People who want to film a walk or a family party from the air leave a drone at home if it needs a case. They need a foldable camera quadcopter that goes in a jacket pocket with its propellers on, opens by hand in seconds, and sends live video to a phone. It flies indoors and in calm, dry weather, and it will hit furniture. The owner changes the power cell and a damaged propeller without tools. A flat object in the pocket must not switch it on.

The buyer moulds small plastic parts for toy brands and wants a product of its own. Its toolroom allows at most one side-moving core in a tool, and its presses don't reliably fill long edges thinner than 0.6 mm. Electronic modules may be bought. The price leaves little for the drive electronics.

| Need | Target or limit |
|---|---|
| Yearly volume | 50,000 |
| Folded, propellers on | 155 × 85 × 35 mm at most |
| Flying mass | 100 g at most |
| Supply | 3.7 V, 14 W on average |
| Flight time on one charge | 0.13 h (about 8 minutes) |
| Full thrust | at least 1.5 times the weight |
| Camera view, set by hand | from level to at least 40° down |
| Live 720p video | 30 m in the open |
| Push in the rotors' plane, at the outer end of an opened rotor support | 5 N, no lasting damage |
| One rotor blocked | all rotors off within 0.5 s |
| Surroundings | 5 to 35 °C, dry |
| Cost ex works | 15 euros at most |

**Design reasoning**

**What 14 W can lift**

I start with the energy. 14 W for 0.13 h is 1.82 Wh, or 0.49 Ah at 3.7 V, so I take a 500 mAh lithium-polymer pouch of 7.5 × 18 × 58 mm and 13 g. Video, lamps and controller draw about 0.35 A, or 1.3 W. That leaves 12.7 W for four rotors.

A small rotor turns just under half of its shaft power into ideal lift power. With 0.9 for a gear and a little over 0.6 for a cheap motor, about 0.27 of the 12.7 W is useful, or 3.4 W. A 70 mm rotor that lifts 19.3 g (0.189 N) moves air at 4.5 m/s and ideally needs 0.86 W, and four need 3.4 W. So power, not the 100 g limit, sets my design mass at 77 g. At 100 g the draw would be 12.7 × (100/77)^1.5 + 1.3 = 20 W.

**A drive that lies down**

Brushless motors would do better, but each needs a three-phase controller, and the price doesn't allow four. I use coreless brushed motors of 7 × 16 mm, each with one transistor. In hover a rotor takes about 1.8 W at an estimated 11,500 rpm, which is 1.5 mN·m. The motor gives 0.6 mN·m continuously, so direct drive fails. A 9-tooth pinion on a 28-tooth gear gives 0.6 × 3.11 × 0.9 = 1.68 mN·m. At full throttle it gives 2.3 mN·m at 48,000 / 3.11 = 15,400 rpm.

An upright motor would stand on the arm's floor at 4 mm and end at 20 mm above the ground. With 0.6 mm of clearance and a 7.6 mm hub, the propeller would reach 28 mm. The folded propellers pass under the body's arched flanks, and the body's top lies 8.4 mm above them, so the craft would be over 36 mm high. I therefore lay the motor along the arm and turn the corner with a crown gear of module 0.3. The arm is then 10.6 mm high and the propeller ends at 21.8 mm, under an opening of 22.5 mm.

The crown gear sits above the pinion with its teeth down. Lift and tooth force then both push its hub against the upper bush, and the mesh is laid out for that position. The 1.46 mm shaft runs in two sintered bronze bushes of 1.5 mm bore, which cost less than ball bearings.

**Arms too long for their body**

The rotor sits 43.2 mm from its hinge, which leaves the blades about 1.7 mm from the flank. With its housing the arm reaches 52.5 mm, but the hinges are only 96.8 mm apart, so two arms can't lie end to end. Arms 4.1 mm shorter would fit, but they leave room for 62 mm rotors only, and these draw 12.7 × 70/62 + 1.3 = 15.6 W. Hinges further apart would fit the length limit, but they add shell where I have no mass to spare.

So the arms overlap. The front one folds first, by 114°, and leans in under the body. The rear one folds by 100.5° and lies outside it. With the blades 11° askew of their arms, front and rear propellers nest. The rear blade's tip lies 36.6 mm from the centre line, so the folded width is 73 mm.

Each arm turns on a 5 mm post of the chassis below and with a 7.5 mm hollow trunnion in the shell above. The motor's leads leave through the trunnion, so folding only twists them. Its 5.6 mm bore passes their plug, whose diagonal is 5.3 mm. An upright tab of the chassis carries a nose that rides over a lobe on the arm. The lobe stands at 5.85 mm and the nose at 5.0 mm, so the tab bends 0.85 mm. At an estimated 9.8 N/mm that is 8.3 N, and with 10.8 mm of lever the 7.4 × 1.7 mm root sees 25 MPa. The tip needs an estimated 2 N to leave its stop. A front arm that is hit from ahead therefore folds away.

The open stop is harder. It acts about 5 mm from the hinge, so a push at the tip arrives there about ten times larger. I share it between the end of the shell's flank opening, tied back to the hinge socket by a wall and a rib, and a block on the chassis, tied to the post by a web.

**Moulds with one slide at most**

At 50,000 a year, and for this buyer, every plastic piece is injection moulded. Shell, chassis, hatch, arms and camera holder are ABS. The walls are mostly 1.0 to 1.2 mm, for mass. One pair of arm halves serves all four corners, because the different folding angles are built into the chassis; that saves tools. Only the shell has a slide, for the lamp and camera windows. Under the detents' noses, for example, the halves of the tool meet through windows in the floor, on faces that lean 3°. The propellers are polypropylene with edges 0.8 mm high, in two hands. The pinion is PA6 and the crown gear acetal. The stainless shafts are cold headed with a collar, and their knurls are rolled. Foam pads are die cut.

**Camera, wiring and switch**

The camera holder tilts on two pins between cheeks of shell and chassis. An O-ring on each pin gives the friction, and one rib under the holder ends the travel both ways. Camera, Wi-Fi module, motors, cell, bushes and connectors are bought.

The flight board lies over the cell's bay on three screws. Motors have two-pin plugs, lamps three-pin and video four-pin, so none fits a wrong kind of socket. The controller holds each motor to 2 A, so the cell's plug carries at most 4 × 2 + 0.35 = 8.35 A of its 9 A. A blocked motor would otherwise draw 3.7 / 0.6 = 6.2 A; all four are cut after 0.2 s at the limit. The power button is a tongue of the shell, flush with it, so a flat object comes to rest on the shell around it.

**Assembly and service**

Each arm is closed round its motor and shaft with two screws. Video module and board go on the chassis, then the four arms on their posts, with their leads pressed into forks clear of the seam. Lenses, lamps and camera go into the shell, which is tipped open ahead of the nose to plug them in, then closed with four screws from below. Propellers and cell come last. The owner opens the hatch with a fingernail and pulls a propeller off its knurl.

**Check**

- Folded size: met, 140 × 73 × 30 mm with the camera at its furthest reach.
- Opening by hand in seconds: to be timed, with all four arms swung out past their detents.
- Mass: met at the design's 77 g. My sum of the pieces runs nearer 85 g, plus about 2 g of wires and small parts. That still meets the limit, but it costs flight time and raises the hover torque to 1.5 × 87/77 = 1.7 mN·m, all that the geared motors give continuously.
- Supply: 3.7 V met; 14 W missed at 87 g, where the sum gives 12.7 × (87/77)^1.5 + 1.3 = 16.6 W, and still to be tested. Shell, chassis and arms must lose 10 g to bring the craft to 77 g; where their walls can go thinner has to be worked out, though not at the arms' hinges and stops, and it costs stiffness.
- Flight time: missed at 87 g, and still to be tested. 16.6 W leaves about 7 minutes, and a pessimistic 5 A would leave 6; both fall short. At 77 g the cell lasts 1.85/14 = 0.13 h with nothing to spare, so any higher draw in the test would be a miss. Nor does a cell give its full charge at 5 °C: how much more weight must go, with this cell or a larger one, has to be worked out.
- Thrust: to be tested. Estimates run from 120 to 145 g, or 1.4 to 1.7 times 87 g, so the lower one misses. At 77 g it would pass by only 4%, with 120/77 = 1.56, and the 0.8 mm blade edges may use that up, so it must be measured with them.
- Camera: met, 10° up to 45° down.
- Video at 30 m: to be tested.
- 5 N push: to be tested. I estimate 7 MPa per newton at the stops and local yielding from about 6 N, so a hard crash will mark them. As the craft will hit furniture, this stays open: the load of such a hit has to be worked out, and the stops' faces enlarged to suit.
- Blocked rotor: 0.2 s by design, to be tested; it rests on the firmware.
- Changes without tools: met for the cell; the propeller's pull, about 40 N, is to be tested.
- Pocket switching: not shown. The switch closes 0.5 mm down, after 0.25 mm of play and 0.25 mm of travel. How far the roof round the button sags under a flat load must be calculated, and the roof stiffened if it sags that far.
- Surroundings: to be tested from 5 to 35 °C. The arms' cooling slots suit dry use, but they let hair and dust reach the gears. The slots over and under the gears must be closed or screened, once it is clear that the motors stay cool enough without them.
- Volume and side cores: met, with one slide in all.
- Thin edges: met on the propellers. The blades' trailing edges slope, so at 0.6 mm high they would be only about 0.48 mm thick, which is under the presses' limit. They are 0.8 mm high, which makes them about 0.8 × 0.48/0.6 = 0.64 mm thick and may cost a little lift.
- Cost: not costed. Brushed motors, plain bushes and the shared arm serve it.

One trade-off remains: the arms must be folded in order, front first. One more risk is unsolved. The gear mesh is shallow: another 0.1 mm of lift from wear brings its contact ratio from an estimated 1.3 to barely over 1. The wear of hub and upper bush over the craft's life has to be worked out before release, and the mesh deepened if it comes near that.

The model below still has its full weight. The 10 g hold up its release, because power, flight time and thrust all hang on them; power and flight time, too, must be measured with the 0.8 mm blade edges.

design.py (build123d, millimetres) builds the pieces and their assembly, and ends with product, the parts list, where each made piece names the folder of its shop programs. Its other words: bodies: what moves as one, the first standing still; joins: how the copies of a body hold; joints: a tree, each at 0 in the pose drawn; after: joints that move first; holds_by: the pair that keeps a setting, or hand, or load; stops: copies that meet at the end of a range; couples: gears, screws, belts and cables; followers: pushed along until they touch; cables: drawn only; order: each copy with the way it comes from, and how far; show: about six seconds of the product at work; limbs: a latch, tab or flap that bends as part of its piece; yearly: how many are made in a year; spec: the ratings, loads, sizes and flows of such a product; turn: leaves its place by turning; drives: what moves each axis; tools: tool points with their payload; balances: it walks, flies, swims or balances. Part 1 of 2:

FILE: design.py
"""Folding pocket camera quadcopter. Nose toward -y, feet on z = 0; left and right are the pilot's, so left is +x."""
import functools
import math

from build123d import *


DRAFT = 1.0
RIB_DRAFT = 0.6
SHUT_OFF = 3.0  # the lean of an edge at which the halves of a mould close on each other, as at the ends of the flank openings
WALL, FLANK_WALL, INSIDE_R, ROOT_R = 1.0, 1.2, 0.3, 0.5
GAP = 0.1

# Shell: its plan and its crown fall away from the centre line by (bow, corner, sharpness of the corner)
HALF_WIDTH = 64.5 / 2
NOSE_Y, NOSE_FALL = -66.1, (7.0, 2.0, 24)
TAIL_Y, TAIL_FALL = 70.5, (8.0, 4.4, 20)
CROWN_Z, CROWN_FALL = 29.5, (3.2, 2.6, 10)
RIM_Z = 2.1
NOSE_PROFILE = [(0, 0), (0.2, 6), (0.85, 13), (3.4, 20.2), (7.4, 24.2), (14.2, 26.8), (28, 28.2)]  # (behind the nose, height)
BACK_PROFILE = [(-15, 29.0), (5, 29.45), (27, 29.35)]  # (y, height)
TAIL_PROFILE = [(21.5, 27.9), (11.5, 25.8), (5.2, 22.4), (2, 17), (0.6, 9), (0, 0)]  # (before the tail, height)
STRIPE_WIDTH, STRIPE_RISE, STRIPE_END_Z, STRIPE_END_R = 24.0, 0.7, 3.6, 3.5
STRIPE_CORES_Y, STRIPE_CORE_X, STRIPE_CORE_R = [(-58, 6), (26, 63)], 9.2, 2.0  # hollows under the stripe, ahead of the button and behind it
SHELL_RIB = 1.2  # the spine's upper part, at its root
FRONT_PANEL = [(11, -62.3), (21.8, -53.3), (27.7, -50.2), (27.7, -20.5), (11, -9)]
FRONT_POCKET = [(15.5, -29.5), (24.3, -35.5), (24.3, -16), (15.5, -10)]
REAR_PANEL = [(11, 3.1), (27.7, 17.3), (27.7, 52), (11, 60)]
REAR_POCKET = [(15.4, 5), (24.8, 13), (24.8, 31.6), (15.4, 24)]
PANEL_RISE, POCKET_RISE = 0.5, 0.2
SHOULDER_TIGHTENING, SHOULDER_R = 0.3, 0.7
ARCH = [(-56, 11), (-54.4, 15), (-51.2, 18.6), (-46.4, 20.6), (-37, 21.7), (-20, 22.2), (0, 22.5), (25, 22.4), (42, 21.5), (49.4, 19.8), (53.6, 17.1), (56.5, 11)]  # (y, z) over the arm bay
ARCH_X, ROOT_WALL_X, ROOT_WALL = 29.5, 31.3, 1.3  # over each arm's root a wall stands back from the flank

# Lamps, camera and button
LAMP_X, LAMP_Z, LAMP_LENGTH, LAMP_HEIGHT, LAMP_PROUD = 21.6, 10.8, 14.8, 5.0, 0.3
LAMP_FLANGE, LAMP_FIT, LENS_WALL = 0.9, 0.1, 1.15
LED_X, LED_Y, LED_D, LED_SOCKET_D = 18.0, -56.4, 3.0, 5.3  # 3 mm leaded lamp
CAMERA_Y, CAMERA_Z, CAMERA_WIDTH, CAMERA_HEIGHT = -62.6, 11.0, 9.0, 9.2
CAMERA_FRONT, CAMERA_EDGE_R, CAMERA_RING_D, CAMERA_RING_HEIGHT, LENS_D, GLASS_D = 3.7, 0.2, 8.4, 0.9, 6.2, 5.4
CAMERA_BACK, CAMERA_PIN_D, CAMERA_PIN_X = 3.0, 2.0, 6.5
CAMERA_UP, CAMERA_DOWN = 10, 45
CAMERA_WINDOW_Z = (5.0, 16.3)
SENSOR_SIDE, SENSOR_FACE, SENSOR_BACK = 6.6, 2.7, 2.0
RIBBON_NOTCH, RIBBON_NOTCH_TOP = 5.2, -1.4  # in the holder's back, from the lens' axis
ORING_CORD, CHEEK_X, CHEEK_THICK, CHEEK_BACK_Y, CHEEK_FOOT_Y = 0.8, 5.1, 1.3, -60.2, -58.4
BUTTON_Y, BUTTON_D, BUTTON_SLOT, BUTTON_NECK, BUTTON_ROOT_Y = 17.2, 11.2, 0.8, 3.2, 8.2  # a tongue of the shell
BUTTON_STEM_D, BUTTON_PLAY = 1.8, 0.25

# Arms: x runs out from the hinge
HINGE_X, HINGE_Y, SWEEP = 26.7, 48.4, 12
FOLD = {-1: 114, 1: 100.5}  # front, rear
ARM_LENGTH, TIP_X, ARM_WALL = 43.2, 52.5, 1.1
ARM_WIDTH, COLLAR_WIDTH, HOUSING_WIDTH, TIP_WIDTH, TIP_R = 9.4, 10.0, 12.3, 9.4, 4.3
COLLAR_X, FLARE_X = 15.9, 33.0
ARM_BOTTOM_Z, AXIS_Z, ARM_TOP_Z, COLLAR_TOP_Z, ARM_EDGE_R = 3.0, 8.4, 13.6, 14.0, 0.7
VENT_X, VENT_PITCH, VENTS, VENT_WIDTH, VENT_LENGTH = 18.4, 2.44, 6, 1.1, 7.0
TIP_VENTS = [(-4.4, 2.9, 90), (-1.2, 3.2, 90), (2.3, 2.5, 47)]  # (x, y from the rotor, heading)
TIP_VENT_DEPTH = 2.0
ROOT_SCREW_X, ROOT_SCREW_Z = 12.7, 11.0
TIP_SCREW_X, TIP_SCREW_Z = 49.8, 6.0
SCREW_PLATE, SPIGOT_D, SPIGOT_DEPTH = 1.2, 3.1, 0.8
POST_D, POST_TOP_Z, HINGE_ROOT_R, THRUST_D, HINGE_FLOAT = 5.0, 8.2, 0.4, 7.4, 0.25
TRUNNION_D, TRUNNION_BORE, TRUNNION_TOP_Z, SOCKET_D, WIRE_SLOT, WIRE_SLOT_Z = 7.5, 5.6, 17.0, 9.7, 3.0, 22.5  # the bore passes a motor's plug
STOP_TOP_Z, STOP_PLAY = 5.2, 0.03
LOBE_R, LOBE_TOP, LOBE_FOOT = 5.9, 44.4, 51.5
TAB_R, TAB_THICK, TAB_TIP_THICK, TAB_WIDTH, TAB_TOP_Z = 6.3, 1.7, 1.0, 7.4, 14.8
TAB_FOOT_Z, PLINTH_Y = 2.2, 60.0
NOSE_R, NOSE_FOOT_Z, NOSE_Z, NOSE_FLANK, DETENT_PRELOAD = 5.0, 9.5, 13.0, 46, 0.5

# Rotor drive
MOTOR_D, MOTOR_X, MOTOR_LENGTH, MOTOR_SHAFT_D, MOTOR_SHAFT_LENGTH = 7.0, 17.8, 16.0, 0.8, 5.0  # 0716 coreless motor
SADDLES_X, SADDLE_PLAY, MOTOR_END_PLAY, MOTOR_END_WALL = (22.06, 32.4), 0.05, 0.15, 1.2
MOTOR_PAD = (8.0, 4.0, 1.3)  # foam tape, which presses the can into the upper saddles and takes its torque
MODULE, PINION_TEETH, CROWN_TEETH, PRESSURE_ANGLE, SHIFT = 0.3, 9, 28, 20, 0.25
BACKLASH, END_RELIEF = 0.1, 0.02  # in flight; it closes when the rotor sinks by its float
PINION_X, PINION_LENGTH, PINION_TIP_R, PINION_ROOT_R = 36.2, 3.5, 1.72, 1.0
PINION_BORE, PINION_RIBS, PINION_RIB, PINION_RIB_R = 0.79, 3, 0.04, 0.12  # a light press, and round ribs in the bore that crush on the motor's shaft
CROWN_INNER_R, CROWN_OUTER_R, CROWN_TIP, CROWN_ROOT, CROWN_LAND, CROWN_WEB = 4.0, 4.6, 1.15, 1.88, 0.12, 0.9
CROWN_HUB_D, CROWN_HOLES, CROWN_HOLE_D, CROWN_HOLE_R, GEAR_ROOM_D = 3.1, 5, 1.3, 2.75, 10.0
SHAFT_D, SHAFT_NECK_D, SHAFT_Z = 1.46, 1.3, (4.3, 19.6)  # 0.04 under the bushes' standard bore
GEAR_PRESS, PROPELLER_PRESS = 0.06, 0.02  # a propeller is changed by hand
SHAFT_COLLAR_D, SHAFT_COLLAR = 2.6, 0.7
BUSH_BORE, BUSH_D, BUSH_LENGTH, BUSH_FLANGE_D, BUSH_FLANGE = 1.5, 2.6, 1.6, 3.4, 0.4
LOWER_BUSH_Z, UPPER_BUSH_Z, END_FLOAT = 5.6, 12.0, 0.1  # where their flanges seat
# A rotor stands as it runs: lift holds the gear's hub against the upper bush, and all the float lies under the collar.
THRUST_Z = UPPER_BUSH_Z - BUSH_FLANGE
SHAFT_COLLAR_Z = (LOWER_BUSH_Z + BUSH_FLANGE + END_FLOAT, LOWER_BUSH_Z + BUSH_FLANGE + END_FLOAT + SHAFT_COLLAR)

# Propeller: stations along a blade, (radius, leading edge's y, its z, trailing edge's y, its z, thickness)
BLADE = [(0, -3.3, 19.5, 3.3, 19.5, 1.1), (2.8, -3.3, 19.8, 3.4, 18.3, 1.1), (6.5, -3.3, 19.8, 6.4, 15.1, 1.1), (20, -2.4, 19.7, 5.7, 16.5, 1.0),
         (32, -1.6, 19.6, 4.9, 17.5, 0.95), (34.1, -1.4, 19.6, 4.3, 17.8, 0.95), (34.9, -1.1, 19.6, 2.6, 18.5, 0.95)]
BLADE_CAMBER, BLADE_EDGE = 0.07, 0.8  # the edges' height; where they slope most they are about 0.64 thick, and the melt needs 0.6
HUB_D, HUB_Z, DOME_D, DOME_TOP_Z, DIMPLE_D, DIMPLE_DEPTH = 4.2, 14.2, 3.7, 21.8, 1.0, 0.2

# Chassis and hatch
FLOOR_Z, LIP_Z, LIP_WALL, PAD_X, PAD_Y, PAD_R = 0.6, 2.8, 1.2, 30.8, 42.2, 8.0
SPINE_X, SPINE_WALL, SPINE_TOP_Z, NECK_X, NECK_Y = 11.0, 1.4, 20.0, 13.5, -27.0
BAY_X, BAY_Y, BAY_TOP_Z, BAY_END_WALL = 9.85, (-27.5, 57.5), 10.8, 1.15
CELL_SIZE, CELL_Y, CELL_PLAY = (18.0, 58.0, 7.5), 3.0, 0.25  # 751856 pouch, and 2 for its protection circuit
CELL_RIB, CELL_RIB_Z, CELL_STOP_X, CELL_STOP_Z = 1.1, 3.4, 5.5, 5.2
RAIL_X, RAIL_HEIGHT = 7.0, 0.8
HATCH_SLOTS, HATCH_SLOT, HATCH_PITCH, EAR_Y, EAR_LENGTH, EAR_THICK, HATCH_PLAY = 8, (12.0, 3.0), 7.2, 15.0, 14.0, 1.4, 0.25
HATCH_TOP_Z, TONGUE_WIDTH, TONGUE_REACH, TONGUE_THICK = 1.8, 9.0, 1.2, 1.2
LATCH_WIDTH, LATCH_TOP_Z, LATCH_TRAVEL, BARB, NAIL_NOTCH = 12.0, 9.5, 1.3, 0.75, (6.4, 3.0)
TOWER_X, TOWER_Y, TOWER_D, TOWER_SEAT_Z, BOSS_D, BOSS_CORE_Z = 14.5, 48.9, 5.6, 16.0, 3.7, 25.2
FORK_SLIT, FORK_Z = 1.2, 15.5  # pinches a motor's two leads
FOOT_D = 6.0
SMALL_SCREW, BODY_SCREW = (1.4, 5, 2.7, 1.16), (1.7, 6, 3.2, 1.41)  # tapping screws: (d, length, head, head height)
PILOT = 0.78

# Flight board
BOARD_WIDTH, BOARD_Y, BOARD_Z, BOARD_THICK, BOARD_HOLE_D = 18.0, (-42.0, 54.0), 16.4, 0.8, 1.7
BOARD_SCREWS = [(0, -32.0), (5.8, 9.0), (0, 46.0)]
LEDGES_Y, LEDGE_X = (-40.0, -32.0, 46.0), 8.2  # ribs under both edges of the board, beside its sockets
SWITCH_Y, SWITCH_SIDE, SWITCH_BODY, SWITCH_HEIGHT, PLUNGER_D, SWITCH_TRAVEL = 18.5, 6.0, 3.5, 5.0, 3.5, 0.25
MOTOR_SOCKETS = {"front left": (5.0, -30.0), "front right": (-5.0, -30.0), "rear left": (5.0, 46.0), "rear right": (-5.0, 46.0)}
LAMP_SOCKETS = {1: (5.2, -34.6), -1: (-5.2, -34.6)}
LAMP_PINS = 3  # the middle one is empty: a lamp's plug and a motor's do not fit each other's socket
VIDEO_SOCKET, PIGTAIL_PADS, BAROMETER, AERIAL_PAD = (0, -39.2), (0, 51.5), (-3.0, 10.6), (7.2, 36.0)
CELL_SOCKET, CELL_LEAD_D, PIGTAIL_WINDOW = (3.7, 38.2), 1.3, (7.2, 5.8)  # the socket lies on the hatch behind the cell
# sockets: (pitch, length beyond the pins, depth, height, the body's offset from the pins, hole, the plug's head)
PICOBLADE, BT2 = (1.25, 3.0, 3.2, 4.2, 0.45, 0.5, 1.0), (2.0, 4.2, 3.6, 6.0, 0, 1.0, 3.0)  # Molex PicoBlade and BT2.0
PLUG_GRIP = 0.04
VIDEO_SIZE, VIDEO_Y, PAD_THICK = (16.0, 22.0, 3.2), -45.0, 1.0
RIBBON_SOCKET, RIBBON_TONGUE, RIBBON_PLUG = (9.0, 3.0, 1.4), (7.0, 1.6, 0.8), 0.5
BAROMETER_COLLAR, BAROMETER_WINDOW, BAROMETER_FOAM_THICK = (10.5, 9.0, 1.5), (4.5, 3.0), 2.0
CELL_PAD = (12.0, 30.0, 1.0)

BOARD_TOP_Z = BOARD_Z + BOARD_THICK
FLOOR_TOP_Z = FLOOR_Z + WALL
BUTTON_STEM_Z = BOARD_TOP_Z + SWITCH_HEIGHT + BUTTON_PLAY
FORK_Y = PAD_Y + SPINE_WALL + FORK_SLIT / 2 - (FORK_Z - FLOOR_TOP_Z) * math.tan(math.radians(RIB_DRAFT))
RATIO = CROWN_TEETH / PINION_TEETH
# corner: (side, end, the way its rotor turns seen from above, its blades' angle as drawn)
CORNERS = {"front left": (1, -1, -1, 33), "front right": (-1, -1, 1, 137), "rear left": (1, 1, 1, 106), "rear right": (-1, 1, -1, 54)}
BOTTOM, TOP = (Align.CENTER, Align.CENTER, Align.MIN), (Align.CENTER, Align.CENTER, Align.MAX)


def tan(degrees):
    return math.tan(math.radians(degrees))


def polar(r, degrees):
    return r * math.cos(math.radians(degrees)), r * math.sin(math.radians(degrees))


def flat(points):
    """A face in XY through the corners (x, y) or (x, y, radius)."""
    face = Face(Wire.make_polygon([p[:2] for p in points]))
    for p in points:
        if len(p) > 2:
            face = face.fillet_2d(p[2], [face.vertices().sort_by_distance((*p[:2], 0))[0]])
    return face if face.normal_at().Z > 0 else -face


def both_sides(points):
    """A half outline on +x, closed by its mirror image."""
    return [*points, *((-p[0], *p[1:]) for p in reversed(points))]


def oblong(x0, x1, y0, y1):
    return flat([(x0, y0), (x1, y0), (x1, y1), (x0, y1)])


def prism(face, z0, z1, draft=0.0):
    """A face of XY drawn from z0 to z1, narrowing by the draft."""
    solid = Solid.extrude(Pos(0, 0, z0) * face.face(), (0, 0, z1 - z0))
    sides = [f for f in solid.faces() if abs(f.normal_at().Z) < 0.5]
    return solid.draft(sides, Plane((0, 0, z0), z_dir=(0, 0, z1 - z0)), draft) if draft else solid


def peg(x, y, d, z0, z1, draft=0.0):
    """A round of diameter d at z0, narrowing toward z1 by the draft."""
    base, height = Plane((x, y, z0), x_dir=(1, 0, 0), z_dir=(0, 0, z1 - z0)), abs(z1 - z0)
    return Solid.make_cone(d / 2, d / 2 - height * tan(draft), height, base) if draft else Solid.make_cylinder(d / 2, height, base)


def lead_in(x, y, d, z, way, size=0.3):
    """The chamfer at the mouth of a bore of diameter d, which runs from z up (1) or down (-1)."""
    return peg(x, y, d + 2 * size, z, z + way * (size + GAP), 45)


def mirrored(shape):
    return shape.mirror(Plane.YZ)


def arm_heading(side, end):
    return 90 - side * (90 - end * SWEEP)


def arm_place(side, end, fold=0.0):
    return Location((side * HINGE_X, end * HINGE_Y, 0), (0, 0, arm_heading(side, end) + side * -end * fold))


# ---------------------------------------------------------------- shell

def side_profile(t):
    """The (y, z) points of the skin at t, from -1 on the right flank to 1 on the left."""
    nose, tail, crown = (bow * t * t + corner * abs(t) ** power for bow, corner, power in (NOSE_FALL, TAIL_FALL, CROWN_FALL))
    tight = 1 - SHOULDER_TIGHTENING * t ** 8
    points = [(NOSE_Y + nose + d * tight, z) for d, z in NOSE_PROFILE] + BACK_PROFILE + [(TAIL_Y - tail - d * tight, z) for d, z in TAIL_PROFILE]
    return [Vector(0, y, z * (1 - crown / CROWN_Z)) for y, z in points]


def profile_curve(points):
    middle = side_profile(0)
    steps = [math.sqrt((b - a).length) for a, b in zip(middle, middle[1:])]
    return Edge.make_spline(points, parameters=[sum(steps[:k]) / sum(steps) for k in range(len(middle))])


def skin_points(t, rise):
    """The skin's section at t, standing out by rise."""
    step = math.copysign(0.025, t)
    here, beside = side_profile(t), side_profile(t + step)
    curve, points = profile_curve(here), []
    for p, q in zip(here, beside):
        along = curve.tangent_at(p)
        out = Vector(0, -along.Z, along.Y)
        slope = out.dot(q - p) / (step * HALF_WIDTH)
        p += out * rise * math.hypot(1, slope)
        points.append(Vector(t * (HALF_WIDTH - (p.Z - RIM_Z) * tan(DRAFT)), p.Y, p.Z))
    return points


@functools.cache
def skin(rise=0.0, reach=HALF_WIDTH):
    """The body's outer form, lofted from flank to flank and grown by rise, out to x = reach."""
    shares = (0, 0.2, 0.4, 0.58, 0.73, 0.84, 0.915, 0.965, 1)
    sections = [skin_points(s * reach / HALF_WIDTH, rise) for s in (*(-s for s in shares[:0:-1]), *shares)]
    return Solid.make_loft([Wire([profile_curve(points), Edge.make_line(points[-1], points[0])]) for points in sections])


def within(depth):
    """What lies deeper than depth under the skin."""
    return skin(-depth, HALF_WIDTH - FLANK_WALL * depth / WALL)


def arch_opening():
    """The left flank's opening; its ends lie along the open arms, and stop them at the top of their collars."""
    with BuildPart() as opening:
        with BuildSketch(Plane.YZ.offset(ARCH_X)):
            with BuildLine():
                Spline(*ARCH)
                Polyline(ARCH[-1], (ARCH[-1][0], -5), (ARCH[0][0], -5), ARCH[0])
            make_face()
        extrude(amount=HALF_WIDTH)
        near, far, touch = ARCH_X - 2, ARCH_X + HALF_WIDTH + 2, COLLAR_TOP_Z - ARM_EDGE_R
        clear = COLLAR_WIDTH / 2 + STOP_PLAY - (touch - AXIS_Z) * tan(DRAFT) + (touch + 5) * tan(SHUT_OFF)
        flank = lambda x: HINGE_Y + (x - HINGE_X) * tan(SWEEP) + clear / math.cos(math.radians(SWEEP))
        rear = [(far, flank(HALF_WIDTH + 2)), (HALF_WIDTH + 2, flank(HALF_WIDTH + 2)), (near, flank(near))]
        add(prism(flat([*((x, -y) for x, y in reversed(rear)), *rear]), -5, CROWN_Z, SHUT_OFF), mode=Mode.INTERSECT)
    return opening.part


def lamp_window(more=0.0, back=-56.5):
    """The left lamp's window, drawn along y from ahead of the nose to back."""
    with BuildPart() as window:
        with BuildSketch(Plane.XZ.offset(-back)):
            with Locations((LAMP_X, LAMP_Z)):
                SlotOverall(LAMP_LENGTH + 2 * more, LAMP_HEIGHT + 2 * more)
        extrude(amount=back - NOSE_Y + 3)
    return window.part


def camera_window():
    return prism(oblong(-CAMERA_WIDTH / 2 - 0.25, CAMERA_WIDTH / 2 + 0.25, NOSE_Y - 3, CAMERA_Y), *CAMERA_WINDOW_Z)


def spine_wall(z0, z1, thick):
    """The left wall of the spine. Each end turns out as a bulkhead, whose round edge stops the folded arm."""
    x, y, ends = SPINE_X - SPINE_WALL / 2, PAD_Y + SPINE_WALL / 2, {}
    for end in FOLD:
        lean = FOLD[end] - SWEEP - 90
        clear = COLLAR_WIDTH / 2 + SPINE_WALL / 2 - (AXIS_Z - FLOOR_TOP_Z) * tan(RIB_DRAFT) + STOP_PLAY
        ends[end] = HINGE_X - (HINGE_Y - y) * tan(lean) - clear / math.cos(math.radians(lean))
    with BuildLine() as path:
        FilletPolyline((ends[-1], -y), (x, -y), (x, y), (ends[1], y), radius=1.5)
    band = Face(path.wire().offset_2d(thick / 2))
    return prism(band if band.normal_at().Z > 0 else -band, z0, z1, RIB_DRAFT)


def camera_seat(way):
    """The room of the camera's pins: open back and down for the shell (1), forward and up for the chassis (-1)."""
    r = CAMERA_PIN_D / 2 + GAP
    with BuildPart() as seat:
        with BuildSketch(Plane.YZ):
            corner = flat([(-r, r, r), (-r, -12), (12, -12), (12, r)])
            add(Location((CAMERA_Y, CAMERA_Z), 90 - 90 * way) * corner)
        extrude(amount=CHEEK_X + CHEEK_THICK + 1, both=True)
    return seat.part


def shell_fittings():
    """What hangs from the shell's left half, before it is trimmed to the skin."""
    with BuildPart() as fittings:
        add(spine_wall(CROWN_Z + 1, SPINE_TOP_Z + 2 * GAP, SHELL_RIB))
        for end in FOLD:
            y, socket_z = end * HINGE_Y, COLLAR_TOP_Z + HINGE_FLOAT
            add(peg(HINGE_X, y, SOCKET_D, socket_z, CROWN_Z, -RIB_DRAFT))
            # a wall and a rib tie the corner that stops the open arm back to the hinge's socket
            for x0, x1 in ((ROOT_WALL_X - ROOT_WALL, ROOT_WALL_X), (HINGE_X, HINGE_X + WALL)):
                add(prism(oblong(x0, x1, y, end * TAIL_Y), socket_z, CROWN_Z, -RIB_DRAFT))
            add(peg(HINGE_X, y, TRUNNION_D + 2 * GAP + 0.05, COLLAR_TOP_Z, CROWN_Z + 1, RIB_DRAFT), mode=Mode.SUBTRACT)
            add(lead_in(HINGE_X, y, TRUNNION_D + 2 * GAP, socket_z, 1), mode=Mode.SUBTRACT)
            to_fork = Location((HINGE_X, y), math.degrees(math.atan2(end * FORK_Y - y, TOWER_X - HINGE_X)))
            add(prism(to_fork * oblong(0, SOCKET_D / 2 + 1, -WIRE_SLOT / 2, WIRE_SLOT / 2), COLLAR_TOP_Z, WIRE_SLOT_Z, DRAFT), mode=Mode.SUBTRACT)
            boss_z = TOWER_SEAT_Z + SCREW_PLATE
            add([peg(TOWER_X, end * TOWER_Y, BOSS_D, boss_z + 0.3, CROWN_Z, -DRAFT), peg(TOWER_X, end * TOWER_Y, BOSS_D, boss_z + 0.3, boss_z, 45)])
            add(peg(TOWER_X, end * TOWER_Y, round(PILOT * BODY_SCREW[0], 2), boss_z, BOSS_CORE_Z), mode=Mode.SUBTRACT)
        cheek = prism(oblong(CHEEK_X - 0.15, CHEEK_X + CHEEK_THICK + 0.15, NOSE_Y - 2, CHEEK_BACK_Y), CROWN_Z, CAMERA_Z - 3, RIB_DRAFT)
        add(cheek - camera_seat(1))
    return fittings.part


def stripe_core(front, back, more=0.0):
    """A hollow under the stripe, which keeps the wall even. The stripe's edges stay thick: they back the ribs, and lead the melt."""
    plan = flat(both_sides([(STRIPE_CORE_X + more, y, 2 * STRIPE_CORE_R) for y in (front - more, back + more)]))
    core = (skin(STRIPE_RISE - WALL + more, STRIPE_WIDTH) & prism(plan, AXIS_Z, CROWN_Z + 1)).solid()
    return core.fillet(STRIPE_CORE_R, core.faces().sort_by(Axis.Z)[-1].edges())


def button_slot():
    """The slot that frees the button: a ring, open toward the nose, where its two ends run along the tongue's neck."""
    with BuildSketch() as slot:
        for grow, mode in ((BUTTON_SLOT, Mode.ADD), (0, Mode.SUBTRACT)):
            with Locations((0, BUTTON_Y)):
                Circle(BUTTON_D / 2 + grow, mode=mode)
            add(oblong(-BUTTON_NECK / 2 - grow, BUTTON_NECK / 2 + grow, BUTTON_ROOT_Y, BUTTON_Y), mode=mode)
    return prism(slot.sketch, CROWN_Z - 2 * WALL, CROWN_Z + 2)


@functools.cache
def make_shell():
    with BuildPart() as shell:
        add(skin())
        fillet([e for e in shell.edges() if abs(e.center().X) > ARCH_X and e.center().Z > RIM_Z], SHOULDER_R)
        # two raised panels on each shoulder, each with a pocket in its inner end
        for panel, pocket in ((FRONT_PANEL, FRONT_POCKET), (REAR_PANEL, REAR_POCKET)):
            for plan, rise in ((flat(panel) - flat(pocket), PANEL_RISE), (flat(panel) & flat(pocket), POCKET_RISE)):
                left = prism(plan, 15, 35)
                add(skin(rise, 29) & Compound([left, mirrored(left)]))
        # the middle stripe, which ends round under the camera
        with BuildPart(mode=Mode.PRIVATE) as stripe:
            with BuildSketch(Plane.XZ):
                add(flat(both_sides([(STRIPE_WIDTH / 2, STRIPE_END_Z, STRIPE_END_R), (STRIPE_WIDTH / 2, 35)])))
            extrude(amount=-NOSE_Y + 3)
            add(prism(oblong(-STRIPE_WIDTH / 2, STRIPE_WIDTH / 2, 0, TAIL_Y + 3), -1, 35))
            add(skin(STRIPE_RISE, STRIPE_WIDTH), mode=Mode.INTERSECT)
        add(stripe.part)
        add(within(WALL), mode=Mode.SUBTRACT)
        add([stripe_core(*ends) for ends in STRIPE_CORES_Y], mode=Mode.SUBTRACT)
        split(bisect_by=Plane.XY.offset(RIM_Z))
        add([arch_opening(), mirrored(arch_opening()), lamp_window(), mirrored(lamp_window()), camera_window()], mode=Mode.SUBTRACT)
        # ribs, hinge sockets, screw bosses and camera cheeks
        fittings = shell_fittings()
        add(within(WALL / 2) & Compound([*fittings.solids(), *mirrored(fittings).solids()]))
        # ribs, sockets and bosses run into the roof with a radius
        roof = shell.faces().sort_by(SortBy.AREA)[-1]
        bores = [shell.faces().filter_by(GeomType.BSPLINE).sort_by_distance((side * HINGE_X, end * HINGE_Y, WIRE_SLOT_Z))[0] for side, end, *_ in CORNERS.values()]
        fillet([e for face in (roof, *bores) for e in face.edges() if e.center().Z > COLLAR_TOP_Z + 1 and STRIPE_CORE_X < abs(e.center().X) < ROOT_WALL_X - WALL], ROOT_R)
        add(button_slot(), mode=Mode.SUBTRACT)
        add(peg(0, SWITCH_Y, BUTTON_STEM_D, BUTTON_STEM_Z, CROWN_Z, -RIB_DRAFT))  # clear of the switch at rest
    return shell.part


@functools.cache
def make_left_lens():
    with BuildPart() as lens:
        add(skin(LAMP_PROUD, 30.5) & lamp_window(-LAMP_FIT))
        add(within(WALL + LAMP_FIT) & lamp_window(LAMP_FLANGE))
        add(within(WALL + LAMP_FIT + LENS_WALL), mode=Mode.SUBTRACT)
        # the lamp's socket
        with BuildSketch(Plane.XZ.offset(-LED_Y + 1)):
            with Locations((LED_X, LAMP_Z)):
                Circle(LED_SOCKET_D / 2)
        add(extrude(amount=6, taper=-DRAFT, mode=Mode.PRIVATE) & within(WALL + LAMP_FIT + LENS_WALL / 2))
        with BuildSketch(Plane.XZ.offset(-LED_Y + 1)):
            with Locations((LED_X, LAMP_Z)):
                Circle(LED_D / 2 + 0.03)
        extrude(amount=4.3, mode=Mode.SUBTRACT)
    return lens.part


def make_right_lens():
    with BuildPart() as lens:
        add(mirror(make_left_lens(), Plane.YZ, mode=Mode.PRIVATE))
    return lens.part


# ---------------------------------------------------------------- arms

def arm_plan(inset=0.0):
    """The arm's outline from inside the collar to its tip, at the seam."""
    half = [(COLLAR_X - 2, ARM_WIDTH / 2 - inset), (FLARE_X, ARM_WIDTH / 2 - inset, 20 + inset), (ARM_LENGTH, HOUSING_WIDTH / 2 - inset, 12 - inset), (TIP_X - inset, TIP_WIDTH / 2 - inset, TIP_R - inset)]
    return flat([*half, *((p[0], -p[1], *p[2:]) for p in reversed(half))])


def collar_plan(inset=0.0, to=COLLAR_X):
    r = COLLAR_WIDTH / 2 - inset
    return Face(Wire([Edge.make_three_point_arc((0, r), (-r, 0), (0, -r)), Edge.make_line((0, -r), (to, -r)), Edge.make_line((to, -r), (to, r)), Edge.make_line((to, r), (0, r))]))


def arm_half(z, collar_z):
    """The solid outside of an arm, from the seam to z."""
    solids = []
    for plan, to in ((arm_plan(), z), (collar_plan(), collar_z)):
        solid = prism(plan, AXIS_Z, to, DRAFT)
        rim = solid.edges().group_by(Axis.Z)[-1 if to > AXIS_Z else 0]
        solids.append(solid.fillet(ARM_EDGE_R, [e for e in rim if e.length < 8 or abs(e.center().Y) > 1 or not COLLAR_X - 3 < e.center().X < COLLAR_X + 1]))
    return solids


def arm_room(z, tip_x):
    """The hollow from the seam to z: wire way, motor bed and gear room."""
    r = ARM_WIDTH / 2 - ARM_WALL
    with BuildPart() as room:
        for hollow in (prism(collar_plan(COLLAR_WIDTH / 2 - r, ARM_LENGTH), AXIS_Z, z, DRAFT), peg(ARM_LENGTH, 0, GEAR_ROOM_D, AXIS_Z, z, DRAFT)):
            add(hollow.fillet(INSIDE_R, hollow.edges().group_by(Axis.Z)[-1 if z > AXIS_Z else 0]))
        add(prism(oblong(-10, tip_x, -10, 10), AXIS_Z, z, DRAFT), mode=Mode.INTERSECT)
    return room.part


def motor_bed(z):
    """Two saddles round the can, and a cross wall at each of its ends, standing on the floor at z."""
    half, front = ARM_WIDTH / 2 - WALL / 2, MOTOR_X + MOTOR_LENGTH
    way = 1 if z < AXIS_Z else -1
    with BuildPart() as bed:
        for x in SADDLES_X:
            add(prism(oblong(x - 0.55, x + 0.55, -half, half), z - way * GAP, AXIS_Z, RIB_DRAFT))
        with BuildSketch(Plane.YZ.offset(MOTOR_X)):
            with Locations((0, AXIS_Z)):
                Circle((MOTOR_D + SADDLE_PLAY) / 2)
        extrude(amount=MOTOR_LENGTH, mode=Mode.SUBTRACT)
        for x0 in (MOTOR_X - MOTOR_END_PLAY - MOTOR_END_WALL, front + MOTOR_END_PLAY):
            add(prism(oblong(x0, x0 + MOTOR_END_WALL, -half, half), z - way * GAP, AXIS_Z - way * 1.8))
    return bed.part


def arm_vents(z):
    """The slots in the face at z: three on each edge of the gear housing, and on top six over the motor."""
    way = 1 if z > AXIS_Z else -1
    slot = oblong(0, 5, -VENT_WIDTH / 2, VENT_WIDTH / 2)
    slots = [prism(Location((ARM_LENGTH + x, side * y), side * heading) * slot, z + way, z - way * TIP_VENT_DEPTH) for x, y, heading in TIP_VENTS for side in (1, -1)]
    if way > 0:
        slots += [prism(Pos(VENT_X + k * VENT_PITCH, 0) * oblong(-VENT_WIDTH / 2, VENT_WIDTH / 2, -VENT_LENGTH / 2, VENT_LENGTH / 2), z + 1, z - WALL) for k in range(VENTS)]
    return slots


def screw_well(x, y, screw, z, face_z):
    """The counterbore that lets a screw's head in from face_z to its seat at z."""
    return peg(x, y, screw[2] + 0.3, z, face_z, -RIB_DRAFT)


@functools.cache
def make_arm_top():
    roof = ARM_TOP_Z - WALL
    with BuildPart() as top:
        add(arm_half(ARM_TOP_Z, COLLAR_TOP_Z))
        # detent lobe and hollow trunnion
        with BuildSketch(Plane.XY.offset(AXIS_Z)):
            with BuildLine():
                ThreePointArc(polar(LOBE_R, 180 - LOBE_TOP), polar(LOBE_R, 180), polar(LOBE_R, 180 + LOBE_TOP))
                foot = COLLAR_WIDTH / 2 - 0.15
                Polyline(polar(LOBE_R, 180 + LOBE_TOP), polar(foot, 181 + LOBE_FOOT), polar(foot, 179 - LOBE_FOOT), polar(LOBE_R, 180 - LOBE_TOP))
            make_face()
        extrude(amount=COLLAR_TOP_Z - AXIS_Z, taper=RIB_DRAFT)
        add(peg(0, 0, TRUNNION_D, COLLAR_TOP_Z, TRUNNION_TOP_Z))
        chamfer(top.faces().sort_by(Axis.Z)[-1].edges(), 0.3)
        add([arm_room(roof, TIP_X), peg(0, 0, TRUNNION_BORE, roof, TRUNNION_TOP_Z, RIB_DRAFT)], mode=Mode.SUBTRACT)
        add(motor_bed(roof))
        # root screw: its boss takes the spigot of the arm bottom
        seat = ROOT_SCREW_Z - SCREW_PLATE
        add(peg(ROOT_SCREW_X, 0, SPIGOT_D + 2 * WALL, seat - SPIGOT_DEPTH, roof + GAP, -RIB_DRAFT))
        add([screw_well(ROOT_SCREW_X, 0, SMALL_SCREW, ROOT_SCREW_Z, COLLAR_TOP_Z), peg(ROOT_SCREW_X, 0, SMALL_SCREW[0] + 0.2, seat, ROOT_SCREW_Z),
             peg(ROOT_SCREW_X, 0, SPIGOT_D + GAP, AXIS_Z, seat)], mode=Mode.SUBTRACT)
        # tip screw's spigot and pilot, upper bush's seat
        add(peg(TIP_SCREW_X, 0, SPIGOT_D, TIP_SCREW_Z + SCREW_PLATE, AXIS_Z))
        add(peg(TIP_SCREW_X, 0, round(PILOT * SMALL_SCREW[0], 1), TIP_SCREW_Z, TIP_SCREW_Z + SMALL_SCREW[1] + 0.7), mode=Mode.SUBTRACT)
        add([peg(TIP_SCREW_X - 0.1, side * 2.5, 1.4, AXIS_Z, roof - 1, DRAFT) for side in (1, -1)], mode=Mode.SUBTRACT)
        add(peg(ARM_LENGTH, 0, BUSH_D + 2 * WALL, UPPER_BUSH_Z, roof + GAP))
        add([peg(ARM_LENGTH, 0, BUSH_D - 0.04, UPPER_BUSH_Z, ARM_TOP_Z), lead_in(ARM_LENGTH, 0, BUSH_D - 0.04, UPPER_BUSH_Z, 1, 0.15)], mode=Mode.SUBTRACT)
        add(arm_vents(ARM_TOP_Z), mode=Mode.SUBTRACT)
    return top.part


@functools.cache
def make_arm_bottom():
    floor = ARM_BOTTOM_Z + WALL
    with BuildPart() as bottom:
        add(arm_half(ARM_BOTTOM_Z, ARM_BOTTOM_Z))
        add(arm_room(floor, TIP_SCREW_X - SPIGOT_D / 2 - WALL), mode=Mode.SUBTRACT)
        # the eye for the hinge post, the motor's bed and the lower bush's seat
        add(peg(0, 0, 2 * (ARM_WIDTH / 2 - WALL / 2), floor - GAP, POST_TOP_Z - 0.4))
        add([peg(0, 0, POST_D + 2 * GAP, ARM_BOTTOM_Z, POST_TOP_Z, RIB_DRAFT), lead_in(0, 0, POST_D + 2 * GAP, ARM_BOTTOM_Z, 1)], mode=Mode.SUBTRACT)
        add(motor_bed(floor))
        add(peg(ARM_LENGTH, 0, BUSH_D + 2 * WALL, floor - GAP, LOWER_BUSH_Z))
        add([peg(ARM_LENGTH, 0, BUSH_D - 0.04, LOWER_BUSH_Z - BUSH_LENGTH, LOWER_BUSH_Z), lead_in(ARM_LENGTH, 0, BUSH_D - 0.04, LOWER_BUSH_Z, -1, 0.15)], mode=Mode.SUBTRACT)
        # root screw's spigot and pilot, tip screw's well
        add(peg(ROOT_SCREW_X, 0, SPIGOT_D, ROOT_SCREW_Z - SCREW_PLATE, floor - GAP, -RIB_DRAFT))
        add(peg(ROOT_SCREW_X, 0, round(PILOT * SMALL_SCREW[0], 1), ROOT_SCREW_Z, ROOT_SCREW_Z - SMALL_SCREW[1] - 0.7), mode=Mode.SUBTRACT)
        seat = TIP_SCREW_Z + SCREW_PLATE
        add([screw_well(TIP_SCREW_X, 0, SMALL_SCREW, TIP_SCREW_Z, ARM_BOTTOM_Z), peg(TIP_SCREW_X, 0, SMALL_SCREW[0] + 0.2, TIP_SCREW_Z, seat),
             peg(TIP_SCREW_X, 0, SPIGOT_D + GAP, seat, AXIS_Z)], mode=Mode.SUBTRACT)
        add(arm_vents(ARM_BOTTOM_Z), mode=Mode.SUBTRACT)
    return bottom.part


# ---------------------------------------------------------------- rotor drive

PINION_BASE_R = MODULE * PINION_TEETH / 2 * math.cos(math.radians(PRESSURE_ANGLE))


def pinion_half_tooth(r):
    """Half the angle of a pinion tooth at radius r, in radians; its flanks are radial under the base circle."""
    involute = lambda a: math.tan(a) - a
    at_pitch = (math.pi / 2 + 2 * SHIFT * tan(PRESSURE_ANGLE)) / PINION_TEETH
    return at_pitch + involute(math.radians(PRESSURE_ANGLE)) - involute(math.acos(min(PINION_BASE_R / r, 1)))


def make_pinion():
    flank = lambda r, tooth, side: polar(r, 360 * tooth / PINION_TEETH + side * math.degrees(pinion_half_tooth(r)))
    half_way = (PINION_BASE_R + PINION_TIP_R) / 2
    with BuildPart() as pinion:
        with BuildSketch():
            with BuildLine():
                for k in range(PINION_TEETH):
                    for side in (-1, 1):
                        Line(flank(PINION_ROOT_R, k, side), flank(PINION_BASE_R, k, side))
                        ThreePointArc(*(flank(r, k, side) for r in (PINION_BASE_R, half_way, PINION_TIP_R)))
                    RadiusArc(flank(PINION_TIP_R, k, -1), flank(PINION_TIP_R, k, 1), -PINION_TIP_R)
                    RadiusArc(flank(PINION_ROOT_R, k, 1), flank(PINION_ROOT_R, k + 1, -1), -PINION_ROOT_R)
            make_face()
            Circle(PINION_BORE / 2, mode=Mode.SUBTRACT)
            with PolarLocations(PINION_BORE / 2 - PINION_RIB + PINION_RIB_R, PINION_RIBS):
                Circle(PINION_RIB_R)
        extrude(amount=PINION_LENGTH)
        add(lead_in(0, 0, PINION_BORE, 0, 1, 0.1), mode=Mode.SUBTRACT)
    return pinion.part


def crown_tooth_section(r):
    """At radius r a crown tooth is a rack's, whose pressure angle is the pinion's where the two roll. Its ends are relieved, so that it bears in the middle."""
    rolling, relief = r / RATIO, END_RELIEF * abs(2 * r - CROWN_INNER_R - CROWN_OUTER_R) / (CROWN_OUTER_R - CROWN_INNER_R)
    slope = math.tan(math.acos(min(PINION_BASE_R / rolling, math.cos(math.radians(10)))))
    half = (2 * math.pi * r / CROWN_TEETH - 2 * rolling * pinion_half_tooth(rolling) - BACKLASH - relief) / 2
    tip = max(CROWN_TIP, rolling - (half - CROWN_LAND / 2) / slope)
    corners = [(half + (z - rolling) * slope, AXIS_Z + z) for z in (tip, CROWN_ROOT)]
    return Face(Wire.make_polygon([(r, y, z) for y, z in both_sides(corners)]))


def make_crown_gear():
    root, top = AXIS_Z + CROWN_ROOT, THRUST_Z
    bore, hub, rim = (SHAFT_D - GEAR_PRESS) / 2, CROWN_HUB_D / 2, CROWN_OUTER_R + 0.05
    with BuildPart() as gear:
        with BuildSketch(Plane.XZ):
            add(flat([(bore + 0.15, SHAFT_COLLAR_Z[1]), (hub, SHAFT_COLLAR_Z[1]), (hub + 0.05, root), (rim, root), (rim, root + CROWN_WEB),
                      (hub, root + CROWN_WEB), (hub, top), (bore, top), (bore, SHAFT_COLLAR_Z[1] + 0.25)]))
        revolve(axis=Axis.Z)
        tooth = loft([crown_tooth_section(r) for r in (CROWN_INNER_R, (CROWN_INNER_R + CROWN_OUTER_R) / 2, CROWN_OUTER_R)], ruled=True, mode=Mode.PRIVATE)
        with PolarLocations(0, CROWN_TEETH, start_angle=180 / CROWN_TEETH):
            add(tooth)
        with BuildSketch(Plane.XY.offset(root)):
            with PolarLocations(CROWN_HOLE_R, CROWN_HOLES):
                Circle(CROWN_HOLE_D / 2)
        extrude(amount=CROWN_WEB, mode=Mode.SUBTRACT)
    return gear.part


def shaft_profile():
    """(r, z) of the rotor shaft, whose collar carries the crown gear. The propeller's knurl is on a neck, so that gear and upper bush pass over it."""
    r, neck, collar, (low, high), (under, over) = SHAFT_D / 2, SHAFT_NECK_D / 2, SHAFT_COLLAR_D / 2, SHAFT_Z, SHAFT_COLLAR_Z
    return [(0, low), (r - 0.15, low), (r, low + 0.15), (r, under), (collar - 0.15, under), (collar, under + 0.15), (collar, over - 0.15),
            (collar - 0.15, over), (r, over), (r, HUB_Z - 0.2), (neck, HUB_Z), (neck, high - 0.3), (neck - 0.2, high), (0, high)]


def make_rotor_shaft():  # its two knurls are drawn plain
    with BuildPart() as shaft:
        with BuildSketch(Plane.XZ):
            add(flat(shaft_profile()))
        revolve(axis=Axis.Z)
    return shaft.part


def make_bush():
    with BuildPart() as bush:
        Cylinder(BUSH_FLANGE_D / 2, BUSH_FLANGE, align=BOTTOM)
        add(peg(0, 0, BUSH_D, 0, -BUSH_LENGTH))
        Hole(BUSH_BORE / 2)
    return bush.part


def make_motor_can():
    with BuildPart() as can:
        Cylinder(MOTOR_D / 2, MOTOR_LENGTH, align=BOTTOM)
        fillet(can.edges().filter_by(GeomType.CIRCLE), 0.3)
        add(peg(0, 0, MOTOR_SHAFT_D + 0.04, 2, MOTOR_LENGTH), mode=Mode.SUBTRACT)
    return can.part


def make_motor_rotor():
    with BuildPart() as rotor:
        add(peg(0, 0, MOTOR_SHAFT_D, 2.05, MOTOR_LENGTH + MOTOR_SHAFT_LENGTH))
    return rotor.part


# ---------------------------------------------------------------- propellers

def camber_line(station, way, lift):
    """Five points across a blade of the clockwise propeller, from -1 on its underside to 1 on its back."""
    r, lead_y, lead_z, trail_y, trail_z, thick = station
    points = []
    for s in (0, 0.25, 0.5, 0.75, 1):
        bow = 4 * s * (1 - s)
        z = lead_z + (trail_z - lead_z) * s + bow * BLADE_CAMBER * (trail_y - lead_y) - BLADE_EDGE / 2
        points.append(Vector(way * r, way * (lead_y + (trail_y - lead_y) * s), z + lift * (BLADE_EDGE + (thick - BLADE_EDGE) * bow) / 2))
    return points


def blade_section(station, way):
    back, under = camber_line(station, way, 1), camber_line(station, way, -1)
    return Face(Wire([Edge.make_spline(back, parameters=range(5)), Edge.make_line(back[-1], under[-1]), Edge.make_spline(under[::-1], parameters=range(5)), Edge.make_line(under[0], back[0])]))


@functools.cache
def make_clockwise_propeller():
    plate = BLADE[0][2]
    with BuildPart() as propeller:
        for way in (1, -1):
            loft([blade_section(station, way) for station in BLADE], ruled=True)
        with BuildSketch(Plane.XZ):
            with BuildLine():
                r, crest = DOME_D / 2, DIMPLE_D / 2 + GAP
                Polyline((crest, DOME_TOP_Z), (0, DOME_TOP_Z), (0, HUB_Z), (HUB_D / 2 - 0.1, HUB_Z), (HUB_D / 2, plate), (r, plate), (r, DOME_TOP_Z - r + crest))
                RadiusArc((r, DOME_TOP_Z - r + crest), (crest, DOME_TOP_Z), -(r - crest))
            make_face()
        revolve(axis=Axis.Z)
        add(peg(0, 0, DIMPLE_D, DOME_TOP_Z, DOME_TOP_Z - DIMPLE_DEPTH, 20), mode=Mode.SUBTRACT)
        add([peg(0, 0, SHAFT_NECK_D - PROPELLER_PRESS, HUB_Z, SHAFT_Z[1]), lead_in(0, 0, SHAFT_NECK_D - PROPELLER_PRESS, HUB_Z, 1)], mode=Mode.SUBTRACT)
    return propeller.part


def make_counter_propeller():
    with BuildPart() as propeller:
        add(mirror(make_clockwise_propeller(), Plane.XZ, mode=Mode.PRIVATE))
    return propeller.part


# ---------------------------------------------------------------- chassis and hatch

def floor_plan():
    """Wide ends that fit inside the shell's rim, and a narrow spine that leaves a bay on each side."""
    ends = {x: skin_points(x / HALF_WIDTH, -WALL - 0.25) for x in (0, PAD_X - 3, PAD_X)}
    (nose, bow, corner), (tail, stern, quarter) = ([points[k].Y for points in ends.values()] for k in (0, -1))
    spine, pad = SPINE_X + 0.2, PAD_Y - 0.2
    plan = flat(both_sides([(PAD_X - 3, bow), (PAD_X, corner), (PAD_X, -pad, 2), (NECK_X, -pad, PAD_R), (NECK_X, NECK_Y), (spine, NECK_Y + 1.5),
                            (spine, pad, PAD_R), (PAD_X, pad, 2), (PAD_X, quarter), (PAD_X - 3, stern)]))
    chords = [e for e in plan.edges() if abs(e.center().X) < GAP]
    arcs = [Edge.make_three_point_arc((3 - PAD_X, y), (0, tip), (PAD_X - 3, y)) for tip, y in ((nose, bow), (tail, stern))]
    face = Face(Wire([*(plan.edges() - chords), *arcs]))
    return face if face.normal_at().Z > 0 else -face


def detent_place(side, end):
    """Origin on the hinge, x toward the detent's tab, which faces the lobe's middle at half of the fold."""
    return Location((side * HINGE_X, end * HINGE_Y, 0), (0, 0, arm_heading(side, end) + 180 - side * end * FOLD[end] / 2))


def nose_half(end, r):
    """Half the width of a tab's nose at r from the hinge. At either stop the lobe's corner stands the preload deep in the nose's flank."""
    out, across = polar(LOBE_R - (NOSE_Z - AXIS_Z) * tan(RIB_DRAFT), FOLD[end] / 2 - LOBE_TOP)
    return across + (r - out + DETENT_PRELOAD) / tan(NOSE_FLANK)


def detent_tab():
    """An upright tapered spring, drawn unbent."""
    height = TAB_TOP_Z - TAB_FOOT_Z
    taper = TAB_THICK - TAB_TIP_THICK - height * tan(RIB_DRAFT)
    with BuildPart() as tab:
        add(prism(oblong(TAB_R, TAB_R + 2 * TAB_THICK, -TAB_WIDTH / 2, TAB_WIDTH / 2), TAB_FOOT_Z, TAB_TOP_Z, RIB_DRAFT))
        split(bisect_by=Plane((TAB_R + TAB_THICK, 0, TAB_FOOT_Z), z_dir=(height, 0, taper)), keep=Keep.BOTTOM)
    return tab.part


def detent_nose(end):
    """A tab's nose, which rides over the arm's lobe and presses the arm on its stop."""
    half, foot = nose_half(end, NOSE_R), nose_half(end, TAB_R)
    base = lambda z: foot + max(NOSE_Z - z, 0) * tan(SHUT_OFF)  # as wide as the steel that rises under the nose
    section = lambda tip, z: Pos(0, 0, z) * flat([(tip, -half), (TAB_R - 0.02, -base(z)), (TAB_R + 0.5, -base(z)), (TAB_R + 0.5, base(z)), (TAB_R - 0.02, base(z)), (tip, half)])
    with BuildPart() as nose:
        loft([section(TAB_R - GAP / 2, TAB_FOOT_Z), section(TAB_R - 0.2, NOSE_FOOT_Z), section(NOSE_R, NOSE_Z), section(TAB_R - GAP, TAB_TOP_Z)], ruled=True)
    return nose.part


def tab_plinth(end, plan):
    """The floor's corner on the left is thicker, so that the detent's tab bends and the floor does not."""
    return prism(plan & oblong(TOWER_X, PAD_X - WALL / 2, end * (PAD_Y + WALL / 2), end * PLINTH_Y), FLOOR_TOP_Z, TAB_FOOT_Z)

def detent_window(end, top):
    """The window in the floor under a tab's nose. It narrows toward the nose, so that the mould's halves close there on a slope."""
    def section(z):
        more = (NOSE_Z - z) * tan(SHUT_OFF)
        half = nose_half(end, TAB_R) + more
        return Wire.make_polygon([(x, y, z) for x, y in ((NOSE_R - GAP - more, -half), (TAB_R - 0.02, -half), (TAB_R - 0.02, half), (NOSE_R - GAP - more, half))])
    return Solid.make_loft([section(FLOOR_Z - 1), section(top)], ruled=True)


def open_stop(end, plan):
    """A block in the floor's corner on the left, which shares the open arm's load with the shell. A web under the arm ties it to the hinge's post."""
    face = COLLAR_WIDTH / 2 + STOP_PLAY - (AXIS_Z - STOP_TOP_Z) * tan(DRAFT) - (STOP_TOP_Z - FLOOR_TOP_Z) * tan(RIB_DRAFT)
    block, web = (plan & (arm_place(1, end) * oblong(2.2, 10, end * near, end * (face + 4))) for near in (face, 0))
    return prism(block, FLOOR_TOP_Z, STOP_TOP_Z, RIB_DRAFT) + prism(web, FLOOR_TOP_Z, LIP_Z)


def hinge_post(end):
    """A left hinge's post on its thrust ring. The radius at its root lies inside the lead-in of the arm's eye."""
    ring_z, r = ARM_BOTTOM_Z - 0.05, POST_D / 2
    tip = r - (POST_TOP_Z - 0.3 - ring_z) * tan(RIB_DRAFT)
    with BuildPart() as post:
        with BuildSketch(Plane.XZ):
            add(flat([(0, FLOOR_TOP_Z), (THRUST_D / 2, FLOOR_TOP_Z), (THRUST_D / 2, ring_z), (r, ring_z, HINGE_ROOT_R), (tip, POST_TOP_Z - 0.3), (tip - 0.3, POST_TOP_Z), (0, POST_TOP_Z)]))
        revolve(axis=Axis.Z)
    return Pos(HINGE_X, end * HINGE_Y) * post.part


def lead_fork(end):
    """A web from the left bulkhead to the screw tower. Its slit holds a motor's leads away from the seam while the shell goes on."""
    top = TOWER_SEAT_Z + SCREW_PLATE + SPIGOT_DEPTH
    web = prism(oblong(TOWER_X - 0.75, TOWER_X + 0.75, end * (PAD_Y + SPINE_WALL / 2), end * (TOWER_Y - TOWER_D / 2 + 0.5)), FLOOR_TOP_Z, top, RIB_DRAFT)
    return web - prism(oblong(TOWER_X - 2, TOWER_X + 2, end * PAD_Y, end * (FORK_Y + FORK_SLIT / 2)), FORK_Z, top + 1, -RIB_DRAFT)


def cell_guides():
    """What holds the cell on the left: two side ribs with a lead-in, and a stop behind it, under which its leads pass."""
    side, back, top = CELL_SIZE[0] / 2 + CELL_PLAY, CELL_Y + CELL_SIZE[1] / 2 + CELL_PLAY, BAY_TOP_Z + GAP
    lead = prism(oblong(-BAY_X, BAY_X, *BAY_Y), CELL_RIB_Z, CELL_RIB_Z + 2.5, 20)
    ribs = [prism(Pos(0, CELL_Y + way * (CELL_SIZE[1] / 2 - 8)) * oblong(side, BAY_X + 0.4, -CELL_RIB / 2, CELL_RIB / 2), top, CELL_RIB_Z, RIB_DRAFT) - lead for way in (-1, 1)]
    return [*ribs, prism(oblong(CELL_STOP_X, BAY_X + 0.4, back, back + CELL_RIB), top, CELL_STOP_Z, RIB_DRAFT)]


def cell_bay():
    return prism(oblong(-BAY_X, BAY_X, *BAY_Y), FLOOR_Z, BAY_TOP_Z, RIB_DRAFT)


def bay_apron():
    """A flat wall across the bay over the hatch's tongue, which takes the cell's whole end in a crash."""
    return prism(oblong(-BAY_X - 0.4, BAY_X + 0.4, BAY_Y[0] - 0.4, CELL_Y - CELL_SIZE[1] / 2 - CELL_PLAY), BAY_TOP_Z + GAP, CELL_RIB_Z, RIB_DRAFT)


def hatch_slots():
    """The slots in the bay's end walls, down to the floor, on which the hatch's tongue and barbs lie."""
    (front, back), reach, tongue, latch = BAY_Y, BAY_END_WALL + ROOT_R + GAP, TONGUE_WIDTH / 2 + 0.3, LATCH_WIDTH / 2 + 0.3
    plans = (oblong(-tongue, tongue, front - reach, front + GAP), oblong(-latch, latch, back - reach, back + reach))
    return [prism(plan, FLOOR_TOP_Z, BAY_TOP_Z + WALL + 1, -lean) for plan, lean in zip(plans, (RIB_DRAFT, SHUT_OFF))]


def camera_stop():
    """A round-topped rib under the camera holder, which meets its underside at both ends of the tilt."""
    r = (CAMERA_HEIGHT / 2 + WALL / 2) / math.cos(math.radians((CAMERA_UP + CAMERA_DOWN) / 2))
    y, z = polar(r, (CAMERA_DOWN - CAMERA_UP) / 2 - 90)
    with BuildPart() as rib:
        with BuildSketch(Plane.YZ):
            with BuildLine():
                y, z, half = CAMERA_Y + y, CAMERA_Z + z, WALL / 2
                ThreePointArc((y - half, z), (y, z + half), (y + half, z))
                Polyline((y + half, z), (y + half + 0.05, FLOOR_TOP_Z), (y - half - 0.05, FLOOR_TOP_Z), (y - half, z))
            make_face()
        extrude(amount=CHEEK_X + 0.5, both=True)
    return rib.part


def inside_corners(part, *tests):
    """The edges that pass one of the tests, and at which two faces of the part meet in a notch."""
    normals, solid = {}, part.solid()
    for face in solid.faces():
        for e in face.edges().filter_by(lambda e: any(test(e) for test in tests)):
            normals.setdefault(e, []).append(face.normal_at(e @ 0.5))
    return [e for e, n in normals.items() if n[0].get_angle(n[-1]) > 45 and solid.is_inside(e @ 0.5 + (n[0] - n[-1]) * GAP / 10)]


def level(z):
    return lambda e: abs((e @ 0).Z - z) + abs((e @ 1).Z - z) < GAP / 10


def upright(e):
    return abs((e @ 1).Z - (e @ 0).Z) > 3 * WALL
